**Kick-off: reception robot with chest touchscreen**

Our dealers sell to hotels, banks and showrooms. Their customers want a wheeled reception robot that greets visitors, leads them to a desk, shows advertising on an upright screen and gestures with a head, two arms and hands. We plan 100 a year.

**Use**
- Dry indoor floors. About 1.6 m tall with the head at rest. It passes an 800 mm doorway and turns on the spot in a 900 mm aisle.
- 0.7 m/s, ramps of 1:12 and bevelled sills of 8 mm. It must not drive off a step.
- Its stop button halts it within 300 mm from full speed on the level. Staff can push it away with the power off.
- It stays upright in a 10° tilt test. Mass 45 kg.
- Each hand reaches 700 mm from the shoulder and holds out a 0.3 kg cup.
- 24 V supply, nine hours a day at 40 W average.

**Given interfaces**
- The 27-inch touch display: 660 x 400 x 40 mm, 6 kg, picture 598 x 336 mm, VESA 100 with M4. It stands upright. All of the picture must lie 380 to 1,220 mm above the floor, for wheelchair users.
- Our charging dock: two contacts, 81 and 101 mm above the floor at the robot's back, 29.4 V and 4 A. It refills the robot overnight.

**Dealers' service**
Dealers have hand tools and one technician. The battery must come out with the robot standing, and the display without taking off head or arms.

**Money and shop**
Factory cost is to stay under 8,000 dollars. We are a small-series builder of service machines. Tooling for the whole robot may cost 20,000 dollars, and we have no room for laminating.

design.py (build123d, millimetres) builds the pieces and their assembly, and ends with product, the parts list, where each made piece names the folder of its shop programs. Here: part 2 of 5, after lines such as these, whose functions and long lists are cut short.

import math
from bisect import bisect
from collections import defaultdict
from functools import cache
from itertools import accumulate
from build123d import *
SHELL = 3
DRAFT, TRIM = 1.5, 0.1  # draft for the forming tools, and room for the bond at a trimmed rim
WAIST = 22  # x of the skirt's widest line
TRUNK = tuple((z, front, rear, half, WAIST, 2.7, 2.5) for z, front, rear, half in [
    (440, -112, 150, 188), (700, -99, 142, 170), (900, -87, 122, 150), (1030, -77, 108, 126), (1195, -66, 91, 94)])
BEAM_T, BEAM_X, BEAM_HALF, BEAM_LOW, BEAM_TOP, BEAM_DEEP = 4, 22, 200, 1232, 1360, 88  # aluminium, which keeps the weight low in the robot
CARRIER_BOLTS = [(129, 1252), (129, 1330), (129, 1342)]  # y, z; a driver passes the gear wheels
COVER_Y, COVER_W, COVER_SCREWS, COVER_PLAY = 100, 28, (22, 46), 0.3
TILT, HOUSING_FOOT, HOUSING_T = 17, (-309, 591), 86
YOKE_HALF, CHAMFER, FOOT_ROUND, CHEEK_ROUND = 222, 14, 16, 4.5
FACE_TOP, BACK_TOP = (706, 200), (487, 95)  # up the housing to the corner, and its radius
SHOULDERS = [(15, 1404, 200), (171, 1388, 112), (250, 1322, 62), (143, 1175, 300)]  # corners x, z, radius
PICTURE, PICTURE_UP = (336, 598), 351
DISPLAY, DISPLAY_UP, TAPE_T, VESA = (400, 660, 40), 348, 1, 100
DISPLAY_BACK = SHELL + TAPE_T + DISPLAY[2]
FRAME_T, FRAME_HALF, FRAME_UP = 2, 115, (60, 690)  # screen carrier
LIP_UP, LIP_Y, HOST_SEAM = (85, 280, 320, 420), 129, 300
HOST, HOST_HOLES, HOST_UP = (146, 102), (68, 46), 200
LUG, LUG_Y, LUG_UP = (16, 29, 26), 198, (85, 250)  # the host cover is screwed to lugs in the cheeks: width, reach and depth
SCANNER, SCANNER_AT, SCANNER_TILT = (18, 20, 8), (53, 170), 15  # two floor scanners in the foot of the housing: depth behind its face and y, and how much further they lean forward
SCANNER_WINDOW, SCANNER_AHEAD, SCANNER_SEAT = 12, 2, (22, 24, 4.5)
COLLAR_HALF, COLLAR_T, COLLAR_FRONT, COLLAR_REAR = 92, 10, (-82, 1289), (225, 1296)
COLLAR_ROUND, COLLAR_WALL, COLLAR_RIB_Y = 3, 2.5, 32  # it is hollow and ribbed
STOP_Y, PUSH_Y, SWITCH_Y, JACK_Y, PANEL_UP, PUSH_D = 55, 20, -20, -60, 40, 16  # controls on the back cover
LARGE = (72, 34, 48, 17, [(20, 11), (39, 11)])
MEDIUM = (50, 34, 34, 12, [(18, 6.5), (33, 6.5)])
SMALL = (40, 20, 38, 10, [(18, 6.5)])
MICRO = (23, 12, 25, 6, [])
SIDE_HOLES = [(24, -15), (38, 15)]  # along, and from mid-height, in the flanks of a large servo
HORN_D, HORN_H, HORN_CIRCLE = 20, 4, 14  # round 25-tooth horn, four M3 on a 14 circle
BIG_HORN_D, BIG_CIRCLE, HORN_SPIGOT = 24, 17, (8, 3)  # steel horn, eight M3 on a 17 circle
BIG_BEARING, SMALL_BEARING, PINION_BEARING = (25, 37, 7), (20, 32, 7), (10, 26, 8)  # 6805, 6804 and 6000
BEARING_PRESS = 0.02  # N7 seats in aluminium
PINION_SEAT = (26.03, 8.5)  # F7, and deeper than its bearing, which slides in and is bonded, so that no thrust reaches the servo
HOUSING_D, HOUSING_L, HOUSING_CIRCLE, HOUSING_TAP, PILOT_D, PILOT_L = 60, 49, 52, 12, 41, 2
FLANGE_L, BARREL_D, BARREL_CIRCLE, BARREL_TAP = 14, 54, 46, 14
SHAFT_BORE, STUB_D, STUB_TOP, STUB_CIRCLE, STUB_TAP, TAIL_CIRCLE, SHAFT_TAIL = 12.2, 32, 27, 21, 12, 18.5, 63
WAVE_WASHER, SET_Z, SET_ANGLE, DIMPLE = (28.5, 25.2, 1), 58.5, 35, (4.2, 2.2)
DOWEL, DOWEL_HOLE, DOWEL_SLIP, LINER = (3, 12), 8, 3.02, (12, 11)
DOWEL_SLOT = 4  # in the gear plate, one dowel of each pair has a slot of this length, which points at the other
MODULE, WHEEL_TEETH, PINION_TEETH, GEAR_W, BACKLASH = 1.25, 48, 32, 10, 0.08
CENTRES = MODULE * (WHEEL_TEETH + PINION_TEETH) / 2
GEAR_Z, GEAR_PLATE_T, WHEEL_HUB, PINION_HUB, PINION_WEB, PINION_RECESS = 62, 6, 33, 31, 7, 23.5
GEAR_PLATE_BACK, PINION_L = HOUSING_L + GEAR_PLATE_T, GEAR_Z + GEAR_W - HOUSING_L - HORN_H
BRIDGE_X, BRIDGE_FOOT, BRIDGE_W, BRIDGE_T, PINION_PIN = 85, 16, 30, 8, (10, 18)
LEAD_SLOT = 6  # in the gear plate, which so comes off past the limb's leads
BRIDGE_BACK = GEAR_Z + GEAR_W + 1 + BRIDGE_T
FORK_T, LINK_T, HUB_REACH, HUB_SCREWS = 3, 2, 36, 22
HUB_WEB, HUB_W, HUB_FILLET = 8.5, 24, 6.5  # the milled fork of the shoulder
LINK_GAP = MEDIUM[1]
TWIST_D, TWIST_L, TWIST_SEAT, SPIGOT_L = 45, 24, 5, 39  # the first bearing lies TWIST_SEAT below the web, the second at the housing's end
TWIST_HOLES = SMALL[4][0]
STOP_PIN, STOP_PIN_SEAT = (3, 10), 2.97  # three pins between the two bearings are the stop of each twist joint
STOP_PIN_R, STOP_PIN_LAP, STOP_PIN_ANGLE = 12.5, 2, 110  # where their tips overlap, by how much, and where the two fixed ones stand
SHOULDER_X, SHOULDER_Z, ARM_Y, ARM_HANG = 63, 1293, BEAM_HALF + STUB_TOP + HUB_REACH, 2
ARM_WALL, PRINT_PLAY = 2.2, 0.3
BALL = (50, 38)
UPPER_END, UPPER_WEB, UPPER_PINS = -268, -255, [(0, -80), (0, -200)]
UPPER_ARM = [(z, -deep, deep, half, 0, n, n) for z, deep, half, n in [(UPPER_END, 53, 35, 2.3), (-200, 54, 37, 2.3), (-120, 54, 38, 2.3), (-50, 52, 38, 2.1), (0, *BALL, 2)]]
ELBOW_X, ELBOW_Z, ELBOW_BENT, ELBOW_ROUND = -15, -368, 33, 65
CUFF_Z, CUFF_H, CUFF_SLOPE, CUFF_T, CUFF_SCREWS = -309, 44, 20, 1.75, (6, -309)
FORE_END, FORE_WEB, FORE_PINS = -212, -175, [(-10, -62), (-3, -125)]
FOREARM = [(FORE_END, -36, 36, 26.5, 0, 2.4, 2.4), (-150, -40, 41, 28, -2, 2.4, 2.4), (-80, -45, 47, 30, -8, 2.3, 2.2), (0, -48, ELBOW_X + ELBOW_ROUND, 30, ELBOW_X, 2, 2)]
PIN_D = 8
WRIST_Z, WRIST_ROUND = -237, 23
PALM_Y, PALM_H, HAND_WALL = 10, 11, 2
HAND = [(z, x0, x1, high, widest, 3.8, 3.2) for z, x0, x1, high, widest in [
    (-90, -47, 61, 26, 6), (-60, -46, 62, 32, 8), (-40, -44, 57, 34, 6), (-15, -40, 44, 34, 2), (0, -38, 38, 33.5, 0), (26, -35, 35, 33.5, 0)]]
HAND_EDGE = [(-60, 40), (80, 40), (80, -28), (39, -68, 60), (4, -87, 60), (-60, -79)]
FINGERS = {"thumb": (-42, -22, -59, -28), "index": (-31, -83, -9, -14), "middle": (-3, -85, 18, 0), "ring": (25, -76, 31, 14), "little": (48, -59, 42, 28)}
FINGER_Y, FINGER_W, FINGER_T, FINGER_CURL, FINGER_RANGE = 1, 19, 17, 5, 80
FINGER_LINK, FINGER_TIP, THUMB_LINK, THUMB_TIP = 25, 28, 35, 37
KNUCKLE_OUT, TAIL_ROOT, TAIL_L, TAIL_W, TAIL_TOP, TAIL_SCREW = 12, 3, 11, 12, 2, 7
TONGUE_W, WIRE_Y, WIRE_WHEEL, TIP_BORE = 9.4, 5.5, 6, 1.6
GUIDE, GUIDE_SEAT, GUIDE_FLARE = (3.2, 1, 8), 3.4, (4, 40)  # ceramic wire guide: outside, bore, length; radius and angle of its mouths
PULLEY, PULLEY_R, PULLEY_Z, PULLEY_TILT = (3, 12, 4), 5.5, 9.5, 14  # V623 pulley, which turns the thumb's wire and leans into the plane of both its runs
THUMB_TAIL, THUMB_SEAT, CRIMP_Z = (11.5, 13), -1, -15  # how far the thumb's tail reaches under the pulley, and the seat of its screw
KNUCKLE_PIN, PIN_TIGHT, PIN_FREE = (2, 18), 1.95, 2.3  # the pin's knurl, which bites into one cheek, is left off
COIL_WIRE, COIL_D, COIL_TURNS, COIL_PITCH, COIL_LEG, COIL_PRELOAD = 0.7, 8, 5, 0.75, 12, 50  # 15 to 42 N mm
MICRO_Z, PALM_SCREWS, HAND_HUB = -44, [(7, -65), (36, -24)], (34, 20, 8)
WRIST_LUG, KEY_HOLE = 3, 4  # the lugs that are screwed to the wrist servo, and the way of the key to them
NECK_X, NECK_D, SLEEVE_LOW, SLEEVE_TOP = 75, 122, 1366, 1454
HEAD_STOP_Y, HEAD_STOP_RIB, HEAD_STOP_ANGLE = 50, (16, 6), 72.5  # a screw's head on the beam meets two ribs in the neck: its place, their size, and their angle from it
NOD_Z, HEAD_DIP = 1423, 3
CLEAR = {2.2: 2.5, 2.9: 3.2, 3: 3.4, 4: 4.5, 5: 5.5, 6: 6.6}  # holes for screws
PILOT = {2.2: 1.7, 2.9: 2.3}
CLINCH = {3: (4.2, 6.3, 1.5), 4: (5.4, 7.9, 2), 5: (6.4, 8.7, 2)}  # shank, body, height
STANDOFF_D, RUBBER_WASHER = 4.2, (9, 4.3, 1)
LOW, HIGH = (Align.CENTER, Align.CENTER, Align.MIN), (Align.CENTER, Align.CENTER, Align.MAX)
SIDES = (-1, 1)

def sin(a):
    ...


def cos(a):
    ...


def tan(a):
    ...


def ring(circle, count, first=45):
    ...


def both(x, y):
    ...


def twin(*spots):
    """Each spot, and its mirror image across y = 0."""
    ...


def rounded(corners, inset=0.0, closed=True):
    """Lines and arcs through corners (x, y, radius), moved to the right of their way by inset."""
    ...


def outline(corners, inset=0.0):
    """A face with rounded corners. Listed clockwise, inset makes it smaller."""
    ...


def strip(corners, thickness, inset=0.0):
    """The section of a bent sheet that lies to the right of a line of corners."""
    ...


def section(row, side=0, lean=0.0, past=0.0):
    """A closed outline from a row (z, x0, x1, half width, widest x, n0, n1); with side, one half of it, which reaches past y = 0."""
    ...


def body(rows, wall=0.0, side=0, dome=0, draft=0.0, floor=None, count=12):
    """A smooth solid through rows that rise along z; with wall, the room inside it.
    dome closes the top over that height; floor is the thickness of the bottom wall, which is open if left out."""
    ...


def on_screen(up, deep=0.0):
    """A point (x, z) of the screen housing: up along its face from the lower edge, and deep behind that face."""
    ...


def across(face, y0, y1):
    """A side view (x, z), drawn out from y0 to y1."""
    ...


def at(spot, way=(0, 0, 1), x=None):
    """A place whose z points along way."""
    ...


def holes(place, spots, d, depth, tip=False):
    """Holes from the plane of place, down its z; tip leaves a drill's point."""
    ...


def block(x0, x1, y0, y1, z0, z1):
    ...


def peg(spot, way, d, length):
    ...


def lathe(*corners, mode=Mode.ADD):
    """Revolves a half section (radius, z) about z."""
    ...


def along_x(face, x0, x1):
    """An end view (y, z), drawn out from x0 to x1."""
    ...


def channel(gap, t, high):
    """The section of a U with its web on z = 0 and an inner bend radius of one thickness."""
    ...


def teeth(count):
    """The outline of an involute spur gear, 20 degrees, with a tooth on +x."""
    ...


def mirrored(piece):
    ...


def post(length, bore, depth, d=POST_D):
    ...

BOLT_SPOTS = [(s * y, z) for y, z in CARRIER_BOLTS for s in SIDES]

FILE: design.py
# ------------------------------------------------------------------ yoke and screen
SCREEN = Pos(HOUSING_FOOT[0], 0, HOUSING_FOOT[1]) * Rot(0, TILT, 0)  # x: into the housing, z: up its face
YOKE = [*((*on_screen(up, deep), FOOT_ROUND) for up, deep in ((CHAMFER, HOUSING_T), (0, HOUSING_T - CHAMFER), (0, CHAMFER), (CHAMFER, 0))),
        (*on_screen(FACE_TOP[0]), FACE_TOP[1]), *SHOULDERS, (*on_screen(BACK_TOP[0], HOUSING_T), BACK_TOP[1])]
SKIN_HALF = YOKE_HALF - CHAMFER
FOOT_SEAM = on_screen(CHAMFER / 2, HOUSING_T - CHAMFER / 2)
BELLY_SLOPE = math.degrees(math.atan2(YOKE[8][1] - YOKE[9][1], YOKE[8][0] - YOKE[9][0]))
BELLY_SEAM = (WAIST, YOKE[9][1] + (WAIST - YOKE[9][0]) * tan(BELLY_SLOPE))
NAPE_SLOPE = math.degrees(math.atan2(YOKE[7][1] - YOKE[8][1], YOKE[7][0] - YOKE[8][0]))
NAPE_X = YOKE[8][0] + (BEAM_LOW - 8 - YOKE[8][1]) / tan(NAPE_SLOPE)
NAPE = at((NAPE_X, 0, BEAM_LOW - 8), (sin(NAPE_SLOPE), 0, -cos(NAPE_SLOPE)), (cos(NAPE_SLOPE), 0, sin(NAPE_SLOPE)))  # on the flat of the back cover; x up it, z out
COVER_SPOTS = twin(*((x + 6, COVER_Y) for x in COVER_SCREWS))
LIP_SPOTS = [(s * LIP_Y, up) for up in LIP_UP for s in SIDES]
LUG_SPOTS = [(s * LUG_Y, up) for up in LUG_UP for s in SIDES]
SCANNER_SEATS = [SCREEN * Pos(x, y, SHELL) for x, y in twin(SCANNER_AT)]  # on the inside of the housing's foot
SCANNER_FACE = Pos(0, 0, SCANNER_SEAT[2]) * Rot(0, SCANNER_TILT, 0)  # on its seat; it looks along -z
VESA_SPOTS = [(y, DISPLAY_UP + z) for y, z in both(VESA / 2, VESA / 2)]
HOST_SPOTS = [(y, HOST_UP + z) for y, z in both(*HOST_HOLES)]


def behind(deep):
    """A plane in the screen housing, facing back: x across the robot, y up the housing."""
    return SCREEN * Location(Plane.YZ.offset(deep))


def normal_cut(spot, slope, ahead):
    """All that lies to one side of a cut through the shoulders' sheet, square to it at spot."""
    return Pos(spot[0], 0, spot[1]) * Rot(0, -slope, 0) * block(0, ahead, -300, 300, -60, 120)


CROWN_SEAM = ((NECK_X, 1391), 8)
NECK_WINDOW = NECK_D / 2 + 5


def neck_window():
    cuts = [normal_cut(spot, slope, ahead) for spot, slope, ahead in (((NECK_X - NECK_WINDOW - 3, 1368), 29, 300), ((NECK_X + NECK_WINDOW + 3, 1389), -10, -300))]
    return (cuts[0] & cuts[1] & block(-100, 300, -NECK_WINDOW, NECK_WINDOW, 1300, 1500)).solids()[0]


def scanner_window(seat, depth):
    with BuildSketch(Plane(seat)) as window, Locations((-SCANNER_AHEAD, 0)):
        RectangleRounded(SCANNER_WINDOW, SCANNER_WINDOW, 2)
    extrude(window.sketch, depth, mode=Mode.SUBTRACT)


def make_scanner_seat():
    """A wedge round the window, with a ledge that the scanner is laid against."""
    length, width, high = SCANNER_SEAT
    with BuildPart() as part:
        Box(length, width, 2 * high, align=LOW)
        add(SCANNER_FACE * block(-length, SCANNER[0] / 2 + PRINT_PLAY, -width, width, 0, 4 * high), mode=Mode.SUBTRACT)
        add(SCANNER_FACE * block(0, length, -width, width, 2, 4 * high), mode=Mode.SUBTRACT)
        scanner_window(Location(), 2 * high)
    return part.part


def make_yoke_front():
    """With display, carrier and front collar it slides out forward between the cheeks, which stay on the beam with the arms."""
    with BuildPart() as part:
        add(across(strip([FOOT_SEAM, *YOKE[1:6], YOKE[6][:2]], SHELL), -SKIN_HALF, SKIN_HALF))
        add(normal_cut(*CROWN_SEAM, 200), mode=Mode.SUBTRACT)
        add(neck_window(), mode=Mode.SUBTRACT)
        with BuildSketch(Plane(behind(0))), Locations((0, PICTURE_UP)):
            RectangleRounded(PICTURE[0] + 1, PICTURE[1] + 1, 1)
        extrude(amount=SHELL, mode=Mode.SUBTRACT)
        for seat in SCANNER_SEATS:
            scanner_window(seat, -SHELL)
    return part.part


def thickened(face, inward):
    """A sheet on a face of the yoke's skin."""
    spot = face.position_at(0.02, 0.02)
    return Solid.thicken(face, inward if across(outline(YOKE), -YOKE_HALF, YOKE_HALF).is_inside(spot + face.normal_at(spot)) else -inward)


def notched(corners):
    """A back cover with its notch round the trunk; the notch's edge is square to the sheet."""
    room, half = body(TRUNK, -3, count=10), SKIN_HALF - COVER_PLAY
    return [thickened(face, SHELL) for edge in rounded(corners, 0, False) for face in Face.extrude(Plane.XZ.offset(half) * edge, (0, 2 * half, 0)).cut(room).faces()]


def screen_back_holes(vent_up):
    holes(behind(HOUSING_T), LIP_SPOTS, CLEAR[4], SHELL)
    with BuildSketch(Plane(behind(HOUSING_T))) as vents, Locations((0, vent_up)), GridLocations(14, 0, 11, 1):
        SlotOverall(44, 4, rotation=90)  # vents
    extrude(vents.sketch, -SHELL, mode=Mode.SUBTRACT)


def make_screen_back():
    with BuildPart() as part:
        add(notched([BELLY_SEAM, YOKE[9], on_screen(HOST_SEAM + COVER_PLAY, HOUSING_T)]))
        screen_back_holes(HOST_SEAM + 70)
    return part.part


def make_host_cover():
    """Comes off downward, between screen and skirt."""
    half = SKIN_HALF - COVER_PLAY
    with BuildPart() as part:
        add(across(strip([on_screen(HOST_SEAM, HOUSING_T), YOKE[0], FOOT_SEAM], SHELL), -half, half))
        screen_back_holes(HOST_UP - 70)
        holes(behind(HOUSING_T), LUG_SPOTS, CLEAR[4], SHELL)
    return part.part


def make_back_cover():
    with BuildPart() as part:
        add(notched([YOKE[4][:2], *YOKE[5:9], BELLY_SEAM]))
        add(normal_cut(*CROWN_SEAM, -260) & block(-200, 200, -300, 300, 1240, 1500), mode=Mode.SUBTRACT)
        add(Pos(NECK_X, 0, 1330) * block(0, -260, -300, 300, -90, 10), mode=Mode.SUBTRACT)
        add(neck_window(), mode=Mode.SUBTRACT)
        holes(NAPE, COVER_SPOTS, CLEAR[4], SHELL)
        holes(NAPE, [(PANEL_UP, STOP_Y)], 22.3, SHELL)
        holes(NAPE, [(PANEL_UP, PUSH_Y)], PUSH_D + 0.3, SHELL)
        holes(NAPE, [(PANEL_UP, JACK_Y)], 8.2, SHELL)
        add(NAPE * Pos(PANEL_UP, SWITCH_Y, -SHELL / 2) * Box(12.7, 18.95, SHELL, mode=Mode.PRIVATE), mode=Mode.SUBTRACT)  # 19 x 12.7 rocker switch, which grips by its ends
    return part.part


def cheek_body(wall, past=0.0):
    """The right cheek as a solid; with wall, its inside."""
    slant = wall * math.sqrt(2)
    solid = Solid.make_loft([Plane.XZ.offset(-y) * Wire(rounded(YOKE, y - SKIN_HALF + slant)) for y in (SKIN_HALF - past, YOKE_HALF - wall)], True)
    return solid.fillet(CHEEK_ROUND - wall, solid.faces().sort_by(Axis.Y)[-1].edges())


SHOULDER_HOLE = STUB_D + 4


@cache
def make_cheek_right():
    with BuildPart() as part:
        add(cheek_body(0, -TRIM))
        add(cheek_body(SHELL, 1), mode=Mode.SUBTRACT)
        holes(at((SHOULDER_X, YOKE_HALF, SHOULDER_Z), (0, 1, 0)), [(0, 0)], SHOULDER_HOLE, SHELL)
    return part.part


def make_cheek_left():
    return mirrored(make_cheek_right())


def make_yoke_post():
    return post(YOKE_HALF - SHELL - BEAM_HALF - BEAM_T, 5, 11)


def make_cheek_lug():
    """Is bonded into the bevel of a cheek, and backs the sheet beside it. The origin is on the outside of that sheet, over the insert; y points to the cheek."""
    (wide, reach, deep), wall, slant = LUG, YOKE_HALF - SHELL - LUG_Y, SHELL * math.sqrt(2)
    bevel = lambda y: (y, SKIN_HALF - LUG_Y - y - slant)
    corners = [(wall - reach, -SHELL), bevel(SKIN_HALF - LUG_Y + SHELL - slant), (*bevel(wall), 2), (wall, -deep), (wall - reach / 2, -deep), (wall - reach, -SHELL - 13)]
    with BuildPart() as part:
        add(along_x(outline(corners), -wide / 2, wide / 2))
        holes(Pos(0, 0, -SHELL), [(0, 0)], 5, 11)
    return part.part


def collar_band(marks, low, high, half):
    """What lies from low to high above the shoulders, between two lengths along them."""
    lifted = lambda edge, t, lift: edge @ t + Vector(-(edge % t).Y, (edge % t).X) * lift
    edges = COLLAR_LINE.trim(*(mark / COLLAR_LINE.length for mark in marks)).order_edges()
    a, b = ([Edge.make_line(lifted(e, 0, lift), lifted(e, 1, lift)) if e.geom_type == GeomType.LINE else Edge.make_three_point_arc(*(lifted(e, t, lift) for t in (0, 0.5, 1))) for e in edges] for lift in (low, high))
    return across(Face(Wire([*a, Edge.make_line(a[-1] @ 1, b[-1] @ 1), *b, Edge.make_line(b[0] @ 0, a[0] @ 0)])), -half, half)


COLLAR_LINE = Wire(rounded([on_screen(FACE_TOP[0] - 50), *YOKE[4:8], YOKE[8][:2]], 0, False))


def collar(tip, seam):
    """A ribbed shell on the shoulders, from its tip (x, z) to the seam beside the neck. The edges that a finger meets under the head are round."""
    ends = [COLLAR_LINE.param_at_point(COLLAR_LINE.closest_points(Vector(*spot))[0]) * COLLAR_LINE.length for spot in (tip, seam)]
    (first, last), neck = sorted(ends), lambda d: peg((NECK_X, 0, 1330), (0, 0, 1), d, 100)
    height = lambda edge: COLLAR_LINE.distance_to(Vector((edge @ 0.5).X, (edge @ 0.5).Z))
    at_tip = lambda edge: math.dist(((edge @ 0.5).X, (edge @ 0.5).Z), tip) < COLLAR_T + 3
    room = collar_band((first + COLLAR_WALL, last - COLLAR_WALL), -1, COLLAR_T - COLLAR_WALL, COLLAR_HALF - COLLAR_WALL)
    ribs = [block(-300, 300, s * COLLAR_RIB_Y, s * (COLLAR_RIB_Y + COLLAR_WALL), 1200, 1500) for s in SIDES]
    with BuildPart() as part:
        add(collar_band((first, last), 0, COLLAR_T, COLLAR_HALF))
        fillet([e for e in part.edges() if height(e) > COLLAR_T - 0.1 and (abs((e @ 0.5).Y) > 1 or at_tip(e))], COLLAR_ROUND)
        add(room.cut(neck(NECK_D + 3 + 2 * COLLAR_WALL), *ribs), mode=Mode.SUBTRACT)
        add(neck(NECK_D + 3), mode=Mode.SUBTRACT)
    return part.part


def make_collar_front():
    return collar(COLLAR_FRONT, CROWN_SEAM[0])


def make_collar_rear():
    return collar(COLLAR_REAR, (CROWN_SEAM[0][0] + 0.3, CROWN_SEAM[0][1]))


def make_screen_tape():
    with BuildPart() as part:
        with BuildSketch():
            with Locations((0, DISPLAY_UP - 6)):
                RectangleRounded(DISPLAY[0] - 4, DISPLAY[1] - 22, 3)
            with Locations((0, PICTURE_UP)):
                RectangleRounded(PICTURE[0] + 4, PICTURE[1] + 4, 2, mode=Mode.SUBTRACT)
        extrude(amount=TAPE_T)
    return part.part

def make_screen_carrier():
    t, bend = FRAME_T, 2 * FRAME_T
    edge, root, lip = BEAM_X - bend, DISPLAY_BACK + bend, HOUSING_T - SHELL
    z0, z1 = CARRIER_BOLTS[0][1] - 14, CARRIER_BOLTS[-1][1] + 12
    web = Plane(behind(DISPLAY_BACK) * Rot(0, 0, 90))
    side = outline([on_screen(FRAME_UP[0], root), on_screen(FRAME_UP[1], root), (edge - 20, z1, 10), (edge, z1), (edge, z0), (edge - 14, z0, 8), (*on_screen(500, lip - bend), 80), on_screen(FRAME_UP[0], lip - bend)])
    with BuildPart() as part:
        add(web * along_x(channel(2 * (FRAME_HALF - t), t, bend + 1), *FRAME_UP))
        for s in SIDES:
            add(across(side, s * (FRAME_HALF - t), s * FRAME_HALF))
            tab = lambda face, s=s: strip([(s * FRAME_HALF, face - bend - 1), (s * FRAME_HALF, face - t, t), (s * (LIP_Y + 11), face - t)], -s * t)
            for up in LIP_UP:
                add(web * along_x(tab(lip - DISPLAY_BACK), up - 14, up + 14))
            add(Solid.extrude(Plane((0, 0, z0), (0, 1, 0), (0, 0, -1)) * tab(BEAM_X), (0, 0, z1 - z0)))
        with BuildSketch(Plane(behind(DISPLAY_BACK))):
            for up, size in ((550, (170, 220)), (DISPLAY_UP, (70, 70)), (HOST_UP, (110, 66)), (105, (170, 56))):
                with Locations((0, up)):
                    RectangleRounded(*size, 15)
        extrude(amount=t, mode=Mode.SUBTRACT)
        holes(behind(DISPLAY_BACK + t), VESA_SPOTS, CLEAR[4], t)  # VESA 100
        holes(behind(DISPLAY_BACK + t), HOST_SPOTS, STANDOFF_D, t)
        holes(behind(lip), LIP_SPOTS, CLINCH[4][0], t)
        holes(Location(Plane.YZ.offset(BEAM_X)), BOLT_SPOTS, CLINCH[5][0], t)
    return part.part


def make_cover_bracket():
    floor = BEAM_LOW + BEAM_T
    top = (NAPE * Pos(COVER_SCREWS[1] + 15, 0, -SHELL)).position
    corner = (top.X - (top.Z - floor) / tan(NAPE_SLOPE), floor, 2 * BEAM_T)
    with BuildPart() as part:
        add(across(strip([(top.X, top.Z), corner, (BEAM_X + BEAM_DEEP - 24, floor)], BEAM_T), -COVER_W / 2, COVER_W / 2))
        holes(NAPE * Pos(0, 0, -SHELL), [(x, 0) for x, y in COVER_SPOTS if y > 0], CLINCH[4][0], BEAM_T)
    return part.part


# ------------------------------------------------------------------ turn unit of shoulders and neck; z = 0 is the inside of the beam's wall
BARREL_SCREWS, BARREL_DOWELS = ring(BARREL_CIRCLE, 4, 0), twin((BARREL_CIRCLE / 2 * cos(135), BARREL_CIRCLE / 2 * sin(135)))
BRIDGE_SCREWS, BRIDGE_DOWELS = twin((BRIDGE_X, 4.5)), twin((BRIDGE_X, BRIDGE_W / 2 - 3.5))
PLATE_SLOTS, PLATE_HOLES = zip(BARREL_DOWELS, BRIDGE_DOWELS)
TAIL_DOWELS, STUB_DOWELS, BIG_SPOTS = ring(TAIL_CIRCLE, 2, 90), ring(STUB_CIRCLE, 2, 0), ring(BIG_CIRCLE, 8)


def make_bearing_housing():
    r, barrel, seat, wide = HOUSING_D / 2, BARREL_D / 2, (BIG_BEARING[1] - BEARING_PRESS) / 2, BIG_BEARING[2]
    with BuildPart() as part:
        lathe((seat + 0.5, PILOT_L), (PILOT_D / 2 - 0.3, PILOT_L), (PILOT_D / 2, PILOT_L - 0.3), (PILOT_D / 2, 0), (r - 0.5, 0), (r, -0.5), (r, -FLANGE_L), (barrel, -FLANGE_L),
              (barrel, 0.5 - HOUSING_L), (barrel - 0.5, -HOUSING_L), (seat + 0.5, -HOUSING_L), (seat, 0.5 - HOUSING_L), (seat, wide - HOUSING_L), (seat - 2, wide - HOUSING_L),
              (seat - 2, PILOT_L - wide), (seat, PILOT_L - wide), (seat, PILOT_L - 0.5))
        holes(Pos(0, 0, 0), ring(HOUSING_CIRCLE, 4), 4, HOUSING_TAP)
        holes(at((0, 0, -HOUSING_L), (0, 0, -1)), BARREL_SCREWS, 4, BARREL_TAP)
        holes(at((0, 0, -HOUSING_L), (0, 0, -1)), BARREL_DOWELS, DOWEL[0], DOWEL_HOLE)
    return part.part


def servo_spots(size, way=1):
    """The screws of a servo that stands at one centre distance along x, its body along way * y."""
    return [(CENTRES + s * off, way * along) for along, off in size[4] for s in SIDES]


def make_gear_plate():
    """Is dowelled to the housing and to the pinion's bridge, and so sets the centre distance. It takes either servo, either way up."""
    r, end, half, lobe = BARREL_D / 2 + 1, BRIDGE_X + BRIDGE_FOOT / 2, BRIDGE_W / 2 + 2, LARGE[0] - LARGE[3]
    near, far, top = CENTRES - LARGE[1] / 2, CENTRES + LARGE[1] / 2, Pos(0, 0, GEAR_PLATE_T / 2)
    with BuildPart() as part:
        extrude(outline([(-r, -r, r - 0.5), (-r, r, r - 0.5), (near, r, 6), (near, lobe, 6), (far, lobe, 6), (end, half, 6), (end, -half, 6), (20, -r, 30)]), GEAR_PLATE_T / 2, both=True)
        holes(top, [(0, 0)], WHEEL_HUB + 2, GEAR_PLATE_T)
        add(Rot(0, 0, -45) * block(0, 2 * r, -LEAD_SLOT / 2, LEAD_SLOT / 2, -GEAR_PLATE_T, GEAR_PLATE_T), mode=Mode.SUBTRACT)
        holes(top, [(CENTRES, 0)], PINION_HUB + 1, GEAR_PLATE_T)
        holes(top, BARREL_SCREWS + BRIDGE_SCREWS, CLEAR[4], GEAR_PLATE_T)
        holes(top, PLATE_HOLES, DOWEL_SLIP, GEAR_PLATE_T)
        with BuildSketch(), Locations(*PLATE_SLOTS):
            SlotOverall(DOWEL_SLOT, DOWEL_SLIP, rotation=90)
        extrude(amount=GEAR_PLATE_T / 2, both=True, mode=Mode.SUBTRACT)
        holes(top, servo_spots(LARGE) + servo_spots(MEDIUM), CLEAR[3], GEAR_PLATE_T)
    return part.part


def bridge_profile():
    """The pinion's bridge seen along its width, (x, z)."""
    nose, heel, toe, under = CENTRES - PINION_PIN[0], BRIDGE_X + BRIDGE_FOOT / 2, BRIDGE_X - BRIDGE_FOOT / 2, BRIDGE_T - BRIDGE_BACK
    return outline([(nose, -BRIDGE_BACK, 2), (nose, under), (toe, under, HUB_FILLET), (toe, -GEAR_PLATE_BACK), (heel, -GEAR_PLATE_BACK), (heel, -BRIDGE_BACK, 4)])


def make_pinion_bridge():
    """Its pin carries the bearing under the pinion's teeth, so that the servo gives torque only."""
    foot = Pos(0, 0, -GEAR_PLATE_BACK)
    with BuildPart() as part:
        extrude(Plane.XZ * bridge_profile(), BRIDGE_W / 2, both=True)
        holes(foot, BRIDGE_SCREWS, 4, BARREL_TAP)
        holes(foot, BRIDGE_DOWELS, DOWEL[0], DOWEL_HOLE)
        holes(Pos(0, 0, BRIDGE_T - BRIDGE_BACK), [(CENTRES, 0)], PINION_PIN[0], BRIDGE_T)
    return part.part


def set_screws(radius):
    """The places of the wheel's two set screws, with z outward; a key reaches both from the back of the robot."""
    return [Rot(0, 0, s * SET_ANGLE) * at((radius, 0, -SET_Z), (1, 0, 0)) for s in SIDES]


def make_hollow_shaft():
    r, bore, shoulder = BIG_BEARING[0] / 2, SHAFT_BORE / 2, BIG_BEARING[0] / 2 + 1.5
    with BuildPart() as part:
        lathe((bore, -SHAFT_TAIL), (r - 0.5, -SHAFT_TAIL), (r, 0.5 - SHAFT_TAIL), (r, PILOT_L), (shoulder, PILOT_L), (shoulder, PILOT_L + 2), (STUB_D / 2, PILOT_L + 2),
              (STUB_D / 2, STUB_TOP - 0.5), (STUB_D / 2 - 0.5, STUB_TOP), (bore, STUB_TOP))
        holes(Pos(0, 0, STUB_TOP), ring(STUB_CIRCLE, 4), 4, STUB_TAP)
        holes(Pos(0, 0, STUB_TOP), STUB_DOWELS, DOWEL[0], DOWEL_HOLE)
        holes(at((0, 0, -SHAFT_TAIL), (0, 0, -1)), TAIL_DOWELS, DOWEL[0], DOWEL_HOLE)
        for place in set_screws(r):
            holes(place, [(0, 0)], DIMPLE[0], DIMPLE[1] - DIMPLE[0] / 2 / tan(59), tip=True)
    return part.part


def make_gear_wheel():
    """Two dowels carry its torque, and two set screws in dimples hold it on; its hub presses the bearings through a wave washer."""
    hub, seat, face = WHEEL_HUB / 2, BIG_BEARING[0] / 2 + 0.02, -HOUSING_L - WAVE_WASHER[2]
    with BuildPart() as part:
        extrude(Pos(0, 0, -GEAR_Z) * teeth(WHEEL_TEETH), -GEAR_W)
        lathe((0, -GEAR_Z), (hub, -GEAR_Z), (hub, face - 0.5), (hub - 0.5, face), (0, face))
        lathe((0, face), (seat + 0.3, face), (seat, face - 0.3), (seat, -SHAFT_TAIL), (0, -SHAFT_TAIL), mode=Mode.SUBTRACT)
        holes(Pos(0, 0, -SHAFT_TAIL), [(0, 0)], SHAFT_BORE + 0.3, GEAR_W)
        holes(Pos(0, 0, -SHAFT_TAIL), TAIL_DOWELS, DOWEL_SLIP, GEAR_W)
        for place in set_screws(hub):
            holes(place, [(0, 0)], 4, hub - seat + 1)
    return part.part


def make_pinion():
    """Its bore centres it on the spigot of the servo's horn."""
    hub, seat, recess, floor = PINION_HUB / 2, PINION_SEAT[0] / 2, PINION_RECESS / 2, PINION_L - PINION_SEAT[1]
    with BuildPart() as part:
        lathe((0, 0), (hub - 0.5, 0), (hub, 0.5), (hub, PINION_WEB), (0, PINION_WEB))
        extrude(Pos(0, 0, PINION_WEB) * teeth(PINION_TEETH), PINION_L - PINION_WEB)
        lathe((0, PINION_WEB), (recess, PINION_WEB), (recess, floor), (seat, floor), (seat, PINION_L - 0.4), (seat + 0.4, PINION_L), (0, PINION_L), mode=Mode.SUBTRACT)
        holes(Pos(0, 0, PINION_WEB), [(0, 0)], HORN_SPIGOT[0] + 0.02, PINION_WEB)
        holes(Pos(0, 0, PINION_WEB), BIG_SPOTS, CLEAR[3], PINION_WEB)
    return part.part


def fork(size, reach, arm, base_holes, base_d):
    """A U that carries a servo by horn and idler, with their axis along y. arm: the outline of both arms, (x, z)."""
    half = size[2] / 2 + HORN_H
    add(along_x(channel(2 * half, FORK_T, reach[1] + 20), -60, 60))
    add(across(outline(arm), -60, 60), mode=Mode.INTERSECT)
    holes(at((reach[0], 60, reach[1]), (0, 1, 0)), ring(HORN_CIRCLE, 4), CLEAR[3], 120)
    holes(Pos(0, 0, FORK_T), base_holes, CLEAR[base_d], FORK_T)


def plain_arm(half, reach):
    return [(-half, -1), (-half, reach + half, half - 0.5), (half, reach + half, half - 0.5), (half, -1)]


def hub_profile():
    """The shoulder fork seen along its width, (y, z)."""
    gap, top = LARGE[2] / 2 + HORN_H, HUB_REACH + HUB_W / 2
    out = gap + FORK_T
    return outline([(-out, 0, 2), (-out, top), (-gap, top), (-gap, HUB_WEB, HUB_FILLET), (gap, HUB_WEB, HUB_FILLET), (gap, top), (out, top), (out, 0, 2)])


def make_shoulder_fork():
    """Its thick web carries the whole torque of the spread servo."""
    with BuildPart() as part:
        extrude(Plane.YZ * hub_profile(), HUB_W / 2, both=True)
        holes(at((0, 60, HUB_REACH), (0, 1, 0)), BIG_SPOTS, CLEAR[3], 120)
        web = Pos(0, 0, HUB_WEB + 1)
        holes(web, ring(STUB_CIRCLE, 4), CLEAR[4], HUB_WEB + 1)
        holes(web, ring(STUB_CIRCLE, 2, 90), DOWEL_SLIP, HUB_WEB + 1)
        holes(web, [(0, 0)], SHAFT_BORE + 0.3, HUB_WEB + 1)
        holes(web, twin((0, HUB_SCREWS)), 3, HUB_WEB + 1)
    return part.part


NECK_REACH = NOD_Z - (BEAM_TOP - BEAM_T + STUB_TOP)


def make_neck_fork():
    wide, top = HUB_SCREWS + 6, NECK_REACH + 12
    with BuildPart() as part:
        fork(MEDIUM, (0, NECK_REACH), [(-wide, -1), (-wide, 9, 3), (-12, 18, 6), (-12, top, 11.5), (12, top, 11.5), (12, 18, 6), (wide, 9, 3), (wide, -1)], ring(STUB_CIRCLE, 4), 4)
        holes(Pos(0, 0, FORK_T), [(0, 0)], SHAFT_BORE + 0.3, FORK_T)
        holes(Pos(0, 0, FORK_T), STUB_DOWELS, DOWEL_SLIP, FORK_T)
        holes(Pos(0, 0, FORK_T), [(s * HUB_SCREWS, 0) for s in SIDES], 3, FORK_T)
    return part.part


SPIGOT_END = HORN_H - LINK_T + SPIGOT_L  # below a link's web
ELBOW_REACH, WRIST_REACH = UPPER_WEB - SPIGOT_END - ELBOW_Z, FORE_WEB - SPIGOT_END - WRIST_Z


def leaf(piece, side):
    """One half of a U that is too deep for the brake."""
    with BuildPart() as part:
        add(piece)
        split(bisect_by=Plane((0, side * 0.1, 0), z_dir=(0, side, 0)), keep=Keep.TOP)
    return part.part


@cache
def elbow_fork():
    front, rear, top = ELBOW_X - 12, ELBOW_X + 12, ELBOW_REACH + 12
    with BuildPart() as part:
        fork(MEDIUM, (ELBOW_X, ELBOW_REACH), [(front, -1), (front, top, 11.5), (rear, top, 11.5), (rear, 32, 10), (13, 18, 5), (13, -1)], ring(HORN_CIRCLE, 4), 3)
        holes(at((0, 60, UPPER_WEB - SPIGOT_END - CUFF_SCREWS[1]), (0, 1, 0)), [(s * CUFF_SCREWS[0], 0) for s in SIDES], 3, 120)
    return part.part


WRIST_CABLE, WRIST_CABLE_D = 15, 7


def make_wrist_fork():
    with BuildPart() as part:
        fork(SMALL, (0, WRIST_REACH), plain_arm(10, WRIST_REACH), ring(HORN_CIRCLE, 4), 3)
        holes(Pos(0, 0, FORK_T), twin((0, WRIST_CABLE)), WRIST_CABLE_D, FORK_T)
    return part.part


# ------------------------------------------------------------------ arm links
LEG = LINK_GAP / 2 + LINK_T
SPREAD_SPOTS = [(off, -along) for along, off in SIDE_HOLES]
ELBOW_SPOTS = [(ELBOW_X + s * off, -along) for (along, off), s in zip(MEDIUM[4], SIDES)]
NOD_SPOTS = [(s * off, along) for (along, off), s in zip(MEDIUM[4], SIDES)]


def link(web, side, servo, pins):
    """A U of sheet: its legs hold a servo at the top, its web carries the twist joint."""
    add(Pos(0, 0, web) * along_x(channel(LINK_GAP, LINK_T, -web), -60, 60))
    add(across(outline(side), -30, 30), mode=Mode.INTERSECT)
    holes(Location(Plane.XZ.offset(30)), servo, CLEAR[3], 60)
    holes(Location(Plane.XZ.offset(30)), pins, PIN_D + 0.5, 60)
    top = Pos(0, 0, web + LINK_T)
    holes(top, [(0, 0)], HORN_D + 4, LINK_T)
    holes(top, twin(TWIST_HOLES), CLEAR[3], LINK_T)
    holes(top, twin((-TWIST_HOLES[0], TWIST_HOLES[1])), CLINCH[3][0], LINK_T)


@cache
def upper_link():
    with BuildPart() as part:
        link(UPPER_WEB, [(-25, UPPER_WEB - 1), (-25, -60, 30), (-22, -17, 5), (22, -17, 5), (25, -60, 30), (25, UPPER_WEB - 1)], SPREAD_SPOTS, UPPER_PINS)
        with BuildSketch(Plane.XZ), Locations((0, -140)):
            SlotOverall(86, 24, rotation=90)
        extrude(amount=30, both=True, mode=Mode.SUBTRACT)
    return part.part


@cache
def forearm_link():
    with BuildPart() as part:
        link(FORE_WEB, [(-24, FORE_WEB - 1), (-24, -140, 30), (-28, -12, 4), (-2, -12, 4), (16, -140, 30), (24, FORE_WEB + 10, 10), (24, FORE_WEB - 1)], ELBOW_SPOTS, FORE_PINS)
    return part.part


def make_upper_link_left():
    return leaf(upper_link(), -1)


def make_upper_link_right():
    return leaf(upper_link(), 1)


def make_forearm_link_left():
    return leaf(forearm_link(), -1)


def make_forearm_link_right():
    return leaf(forearm_link(), 1)


def make_elbow_fork_left():
    return leaf(elbow_fork(), 1)


def make_elbow_fork_right():
    return leaf(elbow_fork(), -1)


def stop_pins(radius, *angles):
    """Places midway between the two bearings of a twist joint, with z outward."""
    return [Rot(0, 0, angle) * at((radius, 0, -(TWIST_SEAT + TWIST_L) / 2), (1, 0, 0)) for angle in angles]


def make_twist_housing():
    """Two bearings, one on each side of its shoulder, take the bending of what hangs below."""
    r, seat, upper, lower = TWIST_D / 2, (SMALL_BEARING[1] - BEARING_PRESS) / 2, -TWIST_SEAT - SMALL_BEARING[2], SMALL_BEARING[2] - TWIST_L
    with BuildPart() as part:
        lathe((seat + 0.4, 0), (r - 0.3, 0), (r, -0.3), (r, 0.3 - TWIST_L), (r - 0.3, -TWIST_L), (seat + 0.4, -TWIST_L), (seat, 0.4 - TWIST_L),
              (seat, lower), (seat - 2, lower), (seat - 2, upper), (seat, upper), (seat, -0.4))
        holes(Pos(0, 0, 0), both(*TWIST_HOLES), CLEAR[3], TWIST_L)
        for place in stop_pins(r, -STOP_PIN_ANGLE, STOP_PIN_ANGLE):
            holes(place, [(0, 0)], STOP_PIN_SEAT, r - STOP_PIN_R)
        holes(*stop_pins(r, 0), [(0, 0)], CLEAR[3], r - STOP_PIN_R)  # the spigot's pin is pressed in through it, and driven on into the bore to free the spigot
    return part.part


def make_twist_spigot():
    r, top = SMALL_BEARING[0] / 2, LINK_T - HORN_H
    with BuildPart() as part:
        lathe((3, top), (r + 1.2, top), (r + 1.5, top - 0.3), (r + 1.5, -TWIST_SEAT), (r, -TWIST_SEAT), (r, 0.5 - SPIGOT_END), (r - 0.5, -SPIGOT_END), (3, -SPIGOT_END))
        holes(Pos(0, 0, top), ring(HORN_CIRCLE, 4), CLEAR[3], SPIGOT_L)
        holes(*stop_pins(r, 0), [(0, 0)], STOP_PIN_SEAT, r)
    return part.part


# ------------------------------------------------------------------ arm shells
def half_shell(rows, dome, side, pins, outer, end_hole):
    """Half of a limb, on the side of y that is given. The outer half's pins pass through the link, the inner half's screws go into them."""
    add(body(rows, 0, side, dome, count=34))
    add(body(rows, ARM_WALL, side, dome, floor=ARM_WALL, count=34), mode=Mode.SUBTRACT)
    skin = body(rows, ARM_WALL / 2, side, dome, count=34)
    for x, z in pins:
        add(skin & peg((x, side * LEG, z), (0, side, 0), 12, 30).fuse(block(-60, 60, side * (LEG + 1), side * 50, z - 1, z + 1)))
        if outer:
            add(peg((x, side * LEG, z), (0, -side, 0), PIN_D, 2 * LEG))
            add(peg((x, -side * LEG, z), (0, side, 0), PILOT[2.9], 13), mode=Mode.SUBTRACT)
        else:
            add(peg((x, side * LEG, z), (0, side, 0), CLEAR[2.9], 30), mode=Mode.SUBTRACT)
            add(peg((x, side * (LEG + 3), z), (0, side, 0), 6.5, 30), mode=Mode.SUBTRACT)
    extrude(Pos(0, 0, rows[0][0] - 1) * end_hole, ARM_WALL + 2, mode=Mode.SUBTRACT)


def upper_opening():
    return outline([(-34, -8, 6), (-34, 8, 6), (-18, 24, 12), (18, 24, 12), (34, 8, 6), (34, -8, 6), (18, -24, 12), (-18, -24, 12)])


def make_upper_arm_outer():
    with BuildPart() as part:
        half_shell(UPPER_ARM, BALL[1], -1, UPPER_PINS, True, upper_opening())
    return part.part


def make_upper_arm_inner():
    with BuildPart() as part:
        half_shell(UPPER_ARM, BALL[1], 1, UPPER_PINS, False, upper_opening())
        add(across(outline([(-32.5, -24, 8), (-32.5, 50), (32.5, 50), (32.5, -24, 8)]), -1, 50), mode=Mode.SUBTRACT)
    return part.part


HOOD_BACK = ARM_Y - YOKE_HALF - 1.5
HOOD_SEAT = HOOD_BACK - 1.8


def make_shoulder_hood():
    """Turns with the swing shaft and covers the opening in the top of the arm; +y points to the body."""
    def arch(y, grow, low):
        deep, high = BALL[0] + grow, BALL[1] + grow
        curve = Edge.make_ellipse(deep, high, Plane.XZ.offset(-y), 0, 180)
        return Wire([curve, *Wire.make_polygon([(-deep, y, 0), (1 - deep, y, low), (deep - 1, y, low), (deep, y, 0)], False).edges()])
    with BuildPart() as part:
        add(Solid.make_loft([arch(y, grow, -20) for y, grow in ((-3, 3.6), (HOOD_BACK, 4.4))], True))
        add(Solid.make_loft([arch(y, 2, -22) for y in (-4, HOOD_BACK - 2)], True), mode=Mode.SUBTRACT)
        add(block(-27, 27, HUB_REACH, HOOD_BACK - 1, -8, 8))
        back = at((0, HOOD_BACK, 0), (0, 1, 0))
        holes(back, [(0, 0)], STUB_D + 0.8, 20)
        holes(back, [(s * HUB_SCREWS, 0) for s in SIDES], CLEAR[3], 20)
        holes(back, [(s * HUB_SCREWS, 0) for s in SIDES], 6.4, HOOD_BACK - HOOD_SEAT)
    return part.part


def sleeve(grow, low, top):
    _, x0, x1, half, *rest = UPPER_ARM[0]
    return Solid.extrude(Face(section((low, x0 - grow, x1 + grow, half + grow, *rest))), (0, 0, top - low))


FORK_OUT = MEDIUM[2] / 2 + HORN_H + FORK_T
CUFF_SEAT = UPPER_ARM[0][3] + CUFF_T - 0.3


def make_elbow_cover():
    top, x, z = UPPER_END - 1, ELBOW_X, ELBOW_Z
    rows = [(level, *UPPER_ARM[0][1:4], widest, *UPPER_ARM[0][5:]) for level, widest in ((z - 20, x), (z - 5, x), (z + 28, 0), (top, 0))]
    with BuildPart() as part:
        add(body(rows, count=16))
        add(body(rows, 2, count=16) & block(-60, 60, -40, 40, z - 30, top - 2), mode=Mode.SUBTRACT)
        for s in SIDES:
            add(sleeve(-1, z, top) & block(-11, 11, s * FORK_OUT, s * 40, CUFF_SCREWS[1] - 5, CUFF_SCREWS[1] + 5))
        add(across(outline([(-60, top + 1), (60, top + 1), (60, z + 6), (x - 6, z - 18, 13), (-44, z + 40, 10), (-60, z + 43)]), -40, 40), mode=Mode.INTERSECT)
        with BuildSketch(Plane.XY.offset(top)), Locations((4, 0)):  # it goes on over the twist servo
            RectangleRounded(80, 2 * FORK_OUT + 1, 12)
        extrude(amount=-3, mode=Mode.SUBTRACT)
        holes(Location(Plane.XZ.offset(40)), [(s * CUFF_SCREWS[0], CUFF_SCREWS[1]) for s in SIDES], CLEAR[3], 80)
    return part.part


def make_arm_band():
    """The violet band; it hides the elbow cover's unused screw holes, and is lowest toward the body, at +y."""
    with BuildPart() as part:
        add(sleeve(CUFF_T, CUFF_Z - CUFF_H, CUFF_Z + CUFF_H))
        add(sleeve(PRINT_PLAY + 0.05, CUFF_Z - CUFF_H - 1, CUFF_Z + CUFF_H + 1), mode=Mode.SUBTRACT)
        add((sleeve(1, CUFF_SCREWS[1] - 4, CUFF_SCREWS[1] + 4) - sleeve(0.05, CUFF_Z - CUFF_H, CUFF_Z + CUFF_H)) & block(-10, 10, 0, 40, CUFF_Z - CUFF_H, CUFF_Z + CUFF_H))  # a seat under the screws
        add(along_x(outline([(y, CUFF_Z + s * CUFF_H / 2 - y * tan(CUFF_SLOPE)) for y, s in ((-45, -1), (-45, 1), (45, 1), (45, -1))]), -60, 60), mode=Mode.INTERSECT)
        for s in SIDES:
            add(peg((s * CUFF_SCREWS[0], 30, CUFF_SCREWS[1]), (0, 1, 0), CLEAR[3], 10), mode=Mode.SUBTRACT)
            add(peg((s * CUFF_SCREWS[0], CUFF_SEAT, CUFF_SCREWS[1]), (0, 1, 0), 6.2, 10), mode=Mode.SUBTRACT)
    return part.part


def forearm(side, outer):
    with BuildPart() as part:
        half_shell(FOREARM, ELBOW_ROUND, side, FORE_PINS, outer, Face(Wire.make_circle(WRIST_CABLE + 3.5)))
        way = outline([(-60, -14), (-60, 70), (14, 70), (14, 20), (0, -14)])  # the way of the elbow's fork
        add(across(way, side * (FORK_OUT - FORK_T - 0.8), side * (FORK_OUT + 1.2)), mode=Mode.SUBTRACT)
        add(across(way, side * FORK_OUT, side * 40).cut(across(outline([(-30, -20), (-30, 29, 22), (20, 29, 26), (20, -20)]), -50, 50)), mode=Mode.SUBTRACT)
        add(peg((ELBOW_X, side * FORK_OUT, 0), (0, side, 0), HORN_D + 2, 20), mode=Mode.SUBTRACT)
    return part.part


@cache
def make_forearm_outer_left():
    return forearm(-1, True)


@cache
def make_forearm_inner_left():
    return forearm(1, False)


def make_forearm_outer_right():
    return mirrored(make_forearm_outer_left())


def make_forearm_inner_right():
    return mirrored(make_forearm_inner_left())


# ------------------------------------------------------------------ hand
def finger_root(name, side=-1):
    """Where a finger leaves the hand: x along its pins, y to the palm, z back to the wrist."""
    x, z, angle, _ = FINGERS[name]
    return Pos(x, -side * FINGER_Y, z) * Rot(0, -angle, 0) * Rot(0, 0, 90 + 90 * side)


def hand_body(wall, side):
    rows = HAND if side < 0 else [(*r[:3], PALM_H, r[4], 4, 4) for r in HAND]
    with BuildPart() as part:
        add(Pos(0, PALM_Y, 0) * body(rows, wall, side, count=10))
        add(across(outline(HAND_EDGE, wall), -40, 40), mode=Mode.INTERSECT)
        r = WRIST_ROUND - wall
        add(along_x(outline(barrel_side(r)), -70, 90), mode=Mode.INTERSECT)
    return part.part


def barrel_side(r):
    """The hand seen along the wrist axis: round at its root, free below."""
    corner = r * tan(40)
    return [(-r * cos(10) - (100 + r * sin(10)) * tan(10), -100), (-corner, r, r - 0.3), (corner, r, r - 0.3), (r * cos(10) + (100 + r * sin(10)) * tan(10), -100)]


WRIST_OPENING = (SMALL[2] / 2 + HORN_H + FORK_T + 1, 8)  # half width, and height above the axis


WRIST_Z_SCREWS, WRIST_SEAT = -SMALL[4][0][0], SMALL[2] / 2 + PRINT_PLAY + WRIST_LUG
WRIST_SCREWS = [(-1, SMALL[4][0][1]), *twin((1, SMALL[4][0][1]))]  # the side in x, and y; the key reaches the first through the thumb's socket

@cache
def make_hand_back_left():
    """Three screws through its lugs go into the tapped holes of the wrist servo."""
    x, half, floor = SMALL[2] / 2 + PRINT_PLAY, MICRO[0] / 2 + PRINT_PLAY, PALM_Y - MICRO[2]
    end, seat, wide = SMALL[3] - SMALL[0] - PRINT_PLAY, FINGER_Y - FINGER_T / 2, MICRO[1] / 2 + PRINT_PLAY
    with BuildPart() as part:
        add(hand_body(0, -1))
        add(hand_body(HAND_WALL, -1), mode=Mode.SUBTRACT)
        fill = [block(-36.4, 36.4, -30, 2, MICRO_Z - half - 2, end), block(-WRIST_SEAT, WRIST_SEAT, -30, 2, end - 1, WRIST_Z_SCREWS)]
        fill += [block(-WRIST_SEAT, WRIST_SEAT, -30, PALM_Y, WRIST_Z_SCREWS - 5, WRIST_Z_SCREWS + 5)]
        fill += [finger_root(name) * block(-8, 8, -30, -2, -2, TAIL_L + 1.5) for name in FINGERS]
        fill += [finger_root("thumb") * block(0, THUMB_TAIL[0] + 2, -30, -2, 1, THUMB_TAIL[1] + 1.5)]
        fill += [peg((sx, PALM_Y, sz), (0, -1, 0), 6, 40) for sx, sz in PALM_SCREWS]
        add(hand_body(HAND_WALL / 2, -1) & fill[0].fuse(*fill[1:]))
        add(block(-x, x, -SMALL[1] / 2 - PRINT_PLAY, 20, end, 0), mode=Mode.SUBTRACT)
        add(block(-WRIST_OPENING[0], WRIST_OPENING[0], -30, 30, WRIST_OPENING[1], 30), mode=Mode.SUBTRACT)
        for s, y in WRIST_SCREWS:
            add(peg((s * SMALL[2] / 2, y, WRIST_Z_SCREWS), (s, 0, 0), 6.6, 1))
            add(peg((s * SMALL[2] / 2, y, WRIST_Z_SCREWS), (s, 0, 0), CLEAR[3], WRIST_LUG + 1), mode=Mode.SUBTRACT)
            if s > 0:
                add(peg((WRIST_SEAT + 2, y, WRIST_Z_SCREWS), (1, 0, 0), KEY_HOLE, 40), mode=Mode.SUBTRACT)
        add([block(f[3] - wide, f[3] + wide, floor, 20, MICRO_Z - half, MICRO_Z + half) for f in FINGERS.values()], mode=Mode.SUBTRACT)
        for name in FINGERS:
            add(finger_root(name) * block(-TAIL_W / 2 - PRINT_PLAY, TAIL_W / 2 + PRINT_PLAY, seat - FINGER_Y, 20, -8, TAIL_L + PRINT_PLAY), mode=Mode.SUBTRACT)
            add(finger_root(name) * block(-FINGER_W / 2 - 0.3, FINGER_W / 2 + 0.3, -HALF_T - 0.3, 20, -20, -1.3), mode=Mode.SUBTRACT)
            add(finger_root(name) * peg((0, 0, TAIL_SCREW), (0, -1, 0), PILOT[2.2], FINGER_T / 2 + 6), mode=Mode.SUBTRACT)
        add(finger_root("thumb") * block(0, THUMB_TAIL[0] + PRINT_PLAY, seat - FINGER_Y, 20, TAIL_ROOT - PRINT_PLAY, THUMB_TAIL[1] + PRINT_PLAY), mode=Mode.SUBTRACT)
        add([peg((sx, PALM_Y, sz), (0, -1, 0), PILOT[2.2], 9) for sx, sz in PALM_SCREWS], mode=Mode.SUBTRACT)
    return part.part


@cache
def make_palm_left():
    """Closes the hand, and keeps the finger servos in their pockets."""
    thumb, last, over = FINGERS["thumb"][3], FINGERS["little"][3], PALM_Y + PRINT_PLAY
    with BuildPart() as part:
        add(hand_body(0, 1))
        add(hand_body(HAND_WALL, 1), mode=Mode.SUBTRACT)
        pads = [block(thumb + 10, last + 4, over, 30, MICRO_Z + 2, MICRO_Z + 4), block(thumb - 4, thumb + 4, over, 30, MICRO_Z - 8, MICRO_Z - 6)]
        pads += [peg((x, PALM_Y, z), (0, 1, 0), 8, 20) for x, z in PALM_SCREWS]
        add(hand_body(HAND_WALL / 2, 1) & Compound(pads))
        add(block(-WRIST_OPENING[0], WRIST_OPENING[0], -30, 30, WRIST_OPENING[1], 30), mode=Mode.SUBTRACT)
        for x, z in PALM_SCREWS:
            add(peg((x, PALM_Y, z), (0, 1, 0), CLEAR[2.2], 20), mode=Mode.SUBTRACT)
            add(peg((x, PALM_Y + 3, z), (0, 1, 0), 4.8, 20), mode=Mode.SUBTRACT)
    return part.part


def make_hand_back_right():
    return mirrored(make_hand_back_left())


def make_palm_right():
    return mirrored(make_palm_left())


# Finger pieces: the origin is on the pin at the root, x along it, +y to the palm, and the finger runs to -z.
HALF_T = FINGER_T / 2
COIL_L = COIL_PITCH * (COIL_TURNS + FINGER_CURL / 360)
LEG_HOLE = 1.2
LEG_HOLE_Y = (LEG_HOLE - COIL_WIRE - COIL_D) / 2  # the legs bear on the walls of their holes


def finger_bar(top, low):
    with BuildSketch(Plane.XY.offset(top)) as bar:
        RectangleRounded(FINGER_W, FINGER_T, 4)
    return Solid.extrude(bar.sketch.face(), (0, 0, low - top))


def finger_fork(pin, top):
    """The cheeks round the next pin, with a hole for the pin and one for its spring's leg."""
    add(finger_bar(top, pin - HALF_T) & along_x(outline([(-HALF_T - 0.1, top + 1), (HALF_T + 0.1, top + 1), (HALF_T + 0.1, pin - HALF_T + 0.1, HALF_T), (-HALF_T - 0.1, pin - HALF_T + 0.1, HALF_T)]), -20, 20))
    add(block(-TONGUE_W / 2 - 0.3, TONGUE_W / 2 + 0.3, -20, 20, pin - 20, pin + HALF_T - 0.3), mode=Mode.SUBTRACT)
    add(peg((-20, 0, pin), (1, 0, 0), PIN_TIGHT, 40), mode=Mode.SUBTRACT)
    add(peg((-COIL_L / 2, LEG_HOLE_Y, pin), (0, 0, 1), LEG_HOLE, COIL_LEG + 1), mode=Mode.SUBTRACT)


def finger_tongue():
    """The tongue round the root pin; its square heel stops the finger when straight."""
    r = HALF_T - 1
    add(along_x(outline([(-r, -HALF_T - 1), (-r, HALF_T - 0.3, 0.8), (-2, HALF_T - 0.3), (r, r - 0.6, r - 0.6), (r, -HALF_T - 1)]), -TONGUE_W / 2, TONGUE_W / 2))
    add(block(-2.5, 2.5, -COIL_D / 2 - 1, 20, -HALF_T + 1, 20), mode=Mode.SUBTRACT)
    add(peg((-20, 0, 0), (1, 0, 0), PIN_FREE, 40), mode=Mode.SUBTRACT)
    add(peg((COIL_L / 2, LEG_HOLE_Y, 0), (0, 0, -1), LEG_HOLE, COIL_LEG + 1), mode=Mode.SUBTRACT)


def knuckle():
    """Its origin is where it leaves the hand."""
    finger_fork(-KNUCKLE_OUT, -1.5)
    add(block(-TAIL_W / 2, TAIL_W / 2, -HALF_T, HALF_T, -2, TAIL_ROOT))
    add(block(-TAIL_W / 2, TAIL_W / 2, -HALF_T, TAIL_TOP, TAIL_ROOT, TAIL_L))
    add(peg((-COIL_L / 2, LEG_HOLE_Y, -KNUCKLE_OUT), (0, 0, 1), LEG_HOLE, COIL_LEG + 1), mode=Mode.SUBTRACT)
    add(peg((0, TAIL_TOP, TAIL_SCREW), (0, -1, 0), CLEAR[2.2], 20), mode=Mode.SUBTRACT)
    holes(Pos(0, WIRE_Y, TAIL_ROOT), [(0, 0)], GUIDE_SEAT, KNUCKLE_OUT)


def make_knuckle():
    with BuildPart() as part:
        knuckle()
    return part.part


def pulley_place(way):
    """The middle of the thumb's pulley, on the side of x where the servo lies. z is its axis, and x points away from the wire in the knuckle."""
    across_ = Vector(way * cos(PULLEY_TILT), sin(PULLEY_TILT), 0)
    return at(Vector(0, WIRE_Y, PULLEY_Z) + across_ * PULLEY_R, (-way * sin(PULLEY_TILT), cos(PULLEY_TILT), 0), across_)


def thumb_knuckle(way):
    """Its wider tail has a boss for the inner ring of the pulley."""
    seat = pulley_place(way) * Pos(0, 0, -PULLEY[2] / 2)
    with BuildPart() as part:
        knuckle()
        add(block(way * CLEAR[2.2], way * THUMB_TAIL[0], -HALF_T, TAIL_TOP, TAIL_ROOT, THUMB_TAIL[1]))
        add(seat * peg((0, 0, 0), (0, 0, -1), 2 * PULLEY[0], 5))
        holes(seat, [(0, 0)], PILOT[2.9], 10.5)
        add(peg((0, THUMB_SEAT, TAIL_SCREW), (0, 1, 0), 4.6, 5), mode=Mode.SUBTRACT)
    return part.part


def make_thumb_knuckle_left():
    return thumb_knuckle(1)


def make_thumb_knuckle_right():
    return thumb_knuckle(-1)


def finger_link(length):
    with BuildPart() as part:
        finger_fork(-length, -HALF_T - 0.4)
        finger_tongue()
        holes(Pos(0, WIRE_Y, 0), [(0, 0)], GUIDE_SEAT, length)
    return part.part


def flared_bore(d, length, both_ends):
    """A bore for the wire from z = 0 down, with a trumpet mouth at the top, or at both ends."""
    (r, angle), bore = GUIDE_FLARE, d / 2
    mouth = lambda z, way: [(bore + r * (1 - cos(a)), z - way * r * (sin(angle) - sin(a))) for a in (angle, angle / 2, 0)]
    top, low = mouth(0, 1), mouth(-length, -1) if both_ends else [(bore, -length)]
    edges = [Edge.make_three_point_arc(*top), Edge.make_line(top[-1], low[-1]), *Wire.make_polygon([low[0], (0, -length), (0, 0), top[0]], False).edges()]
    return Solid.revolve(Plane.XZ * Face(Wire(edges + ([Edge.make_three_point_arc(*low)] if both_ends else []))), 360, Axis.Z)


def finger_tip(length):
    top = -HALF_T - 0.4
    with BuildPart() as part:
        for share, wide, thick in ((0, 1, 1), (0.35, 0.97, 0.95), (0.7, 0.85, 0.8), (0.92, 0.62, 0.54), (1, 0.36, 0.28)):
            with BuildSketch(Plane.XY.offset(top - share * (length + top))):
                RectangleRounded(FINGER_W * wide, FINGER_T * thick, FINGER_T * thick * (0.25 + 0.2 * share))
        loft()
        finger_tongue()
        holes(Pos(0, WIRE_Y, 0), [(0, 0)], GUIDE_SEAT + 0.2, -top)
        add(Pos(0, WIRE_Y, top) * flared_bore(TIP_BORE, top - CRIMP_Z, False), mode=Mode.SUBTRACT)  # the wire only bends here, and doesn't slide
        add(peg((0, WIRE_Y - 2, CRIMP_Z), (0, 1, 0), 3.5, 10), mode=Mode.SUBTRACT)  # for the wire's crimped end
    return part.part


def make_finger_link():
    return finger_link(FINGER_LINK)


def make_finger_tip():
    return finger_tip(FINGER_TIP)


def make_thumb_link():
    return finger_link(THUMB_LINK)


def make_thumb_tip():
    return finger_tip(THUMB_TIP)


def make_finger_spring():
    """Opens a knuckle; its coils are shown as a ring"""
    r = COIL_D / 2
    with BuildPart() as part:
        add(peg((-COIL_L / 2 - COIL_WIRE / 2 - 0.02, 0, 0), (1, 0, 0), COIL_D + COIL_WIRE + 0.04, COIL_L + COIL_WIRE + 0.04))
        add(peg((-10, 0, 0), (1, 0, 0), COIL_D - COIL_WIRE - 0.04, 20), mode=Mode.SUBTRACT)
        add(peg((COIL_L / 2, -r, 0), (0, 0, -1), COIL_WIRE, COIL_LEG))
        add(Rot(-FINGER_CURL, 0, 0) * peg((-COIL_L / 2, -r, 0), (0, 0, 1), COIL_WIRE, COIL_LEG))
    return part.part


# ------------------------------------------------------------------ neck and head
def make_neck_sleeve():
    r, floor, wall = NECK_D / 2, NOD_Z - NECK_REACH, 3.5
    with BuildPart() as part:
        for inset, mode in ((0, Mode.ADD), (wall, Mode.SUBTRACT)):
            with BuildSketch(Plane.XZ):
                with BuildLine():
                    high = SLEEVE_TOP - NOD_Z
                    Polyline((math.sqrt((r - inset) ** 2 - high ** 2), high), (0, high), (0, SLEEVE_LOW - NOD_Z), (r - inset, SLEEVE_LOW - NOD_Z), (r - inset, 0))
                    RadiusArc((r - inset, 0), (math.sqrt((r - inset) ** 2 - high ** 2), high), inset - r)
                make_face()
            revolve(axis=Axis.Z, mode=mode)
        add(peg((0, 0, floor - NOD_Z), (0, 0, -1), NECK_D - wall, SHELL))
        rib = block(r - wall / 2 - HEAD_STOP_RIB[0], r - wall / 2, -HEAD_STOP_RIB[1] / 2, HEAD_STOP_RIB[1] / 2, BEAM_TOP + 1 - NOD_Z, floor - NOD_Z)
        add([Rot(0, 0, 90 + s * HEAD_STOP_ANGLE) * rib for s in SIDES])
        holes(Pos(0, 0, floor - NOD_Z), [(0, 0)], STUB_D + 0.8, 5)
        holes(Pos(0, 0, floor - NOD_Z), [(s * HUB_SCREWS, 0) for s in SIDES], CLEAR[3], 5)
        holes(Pos(0, 0, 6), twin(((r + 8.2) * cos(128), (r + 8.2) * sin(128))), 20, 70)  # the two flutes
    return part.part
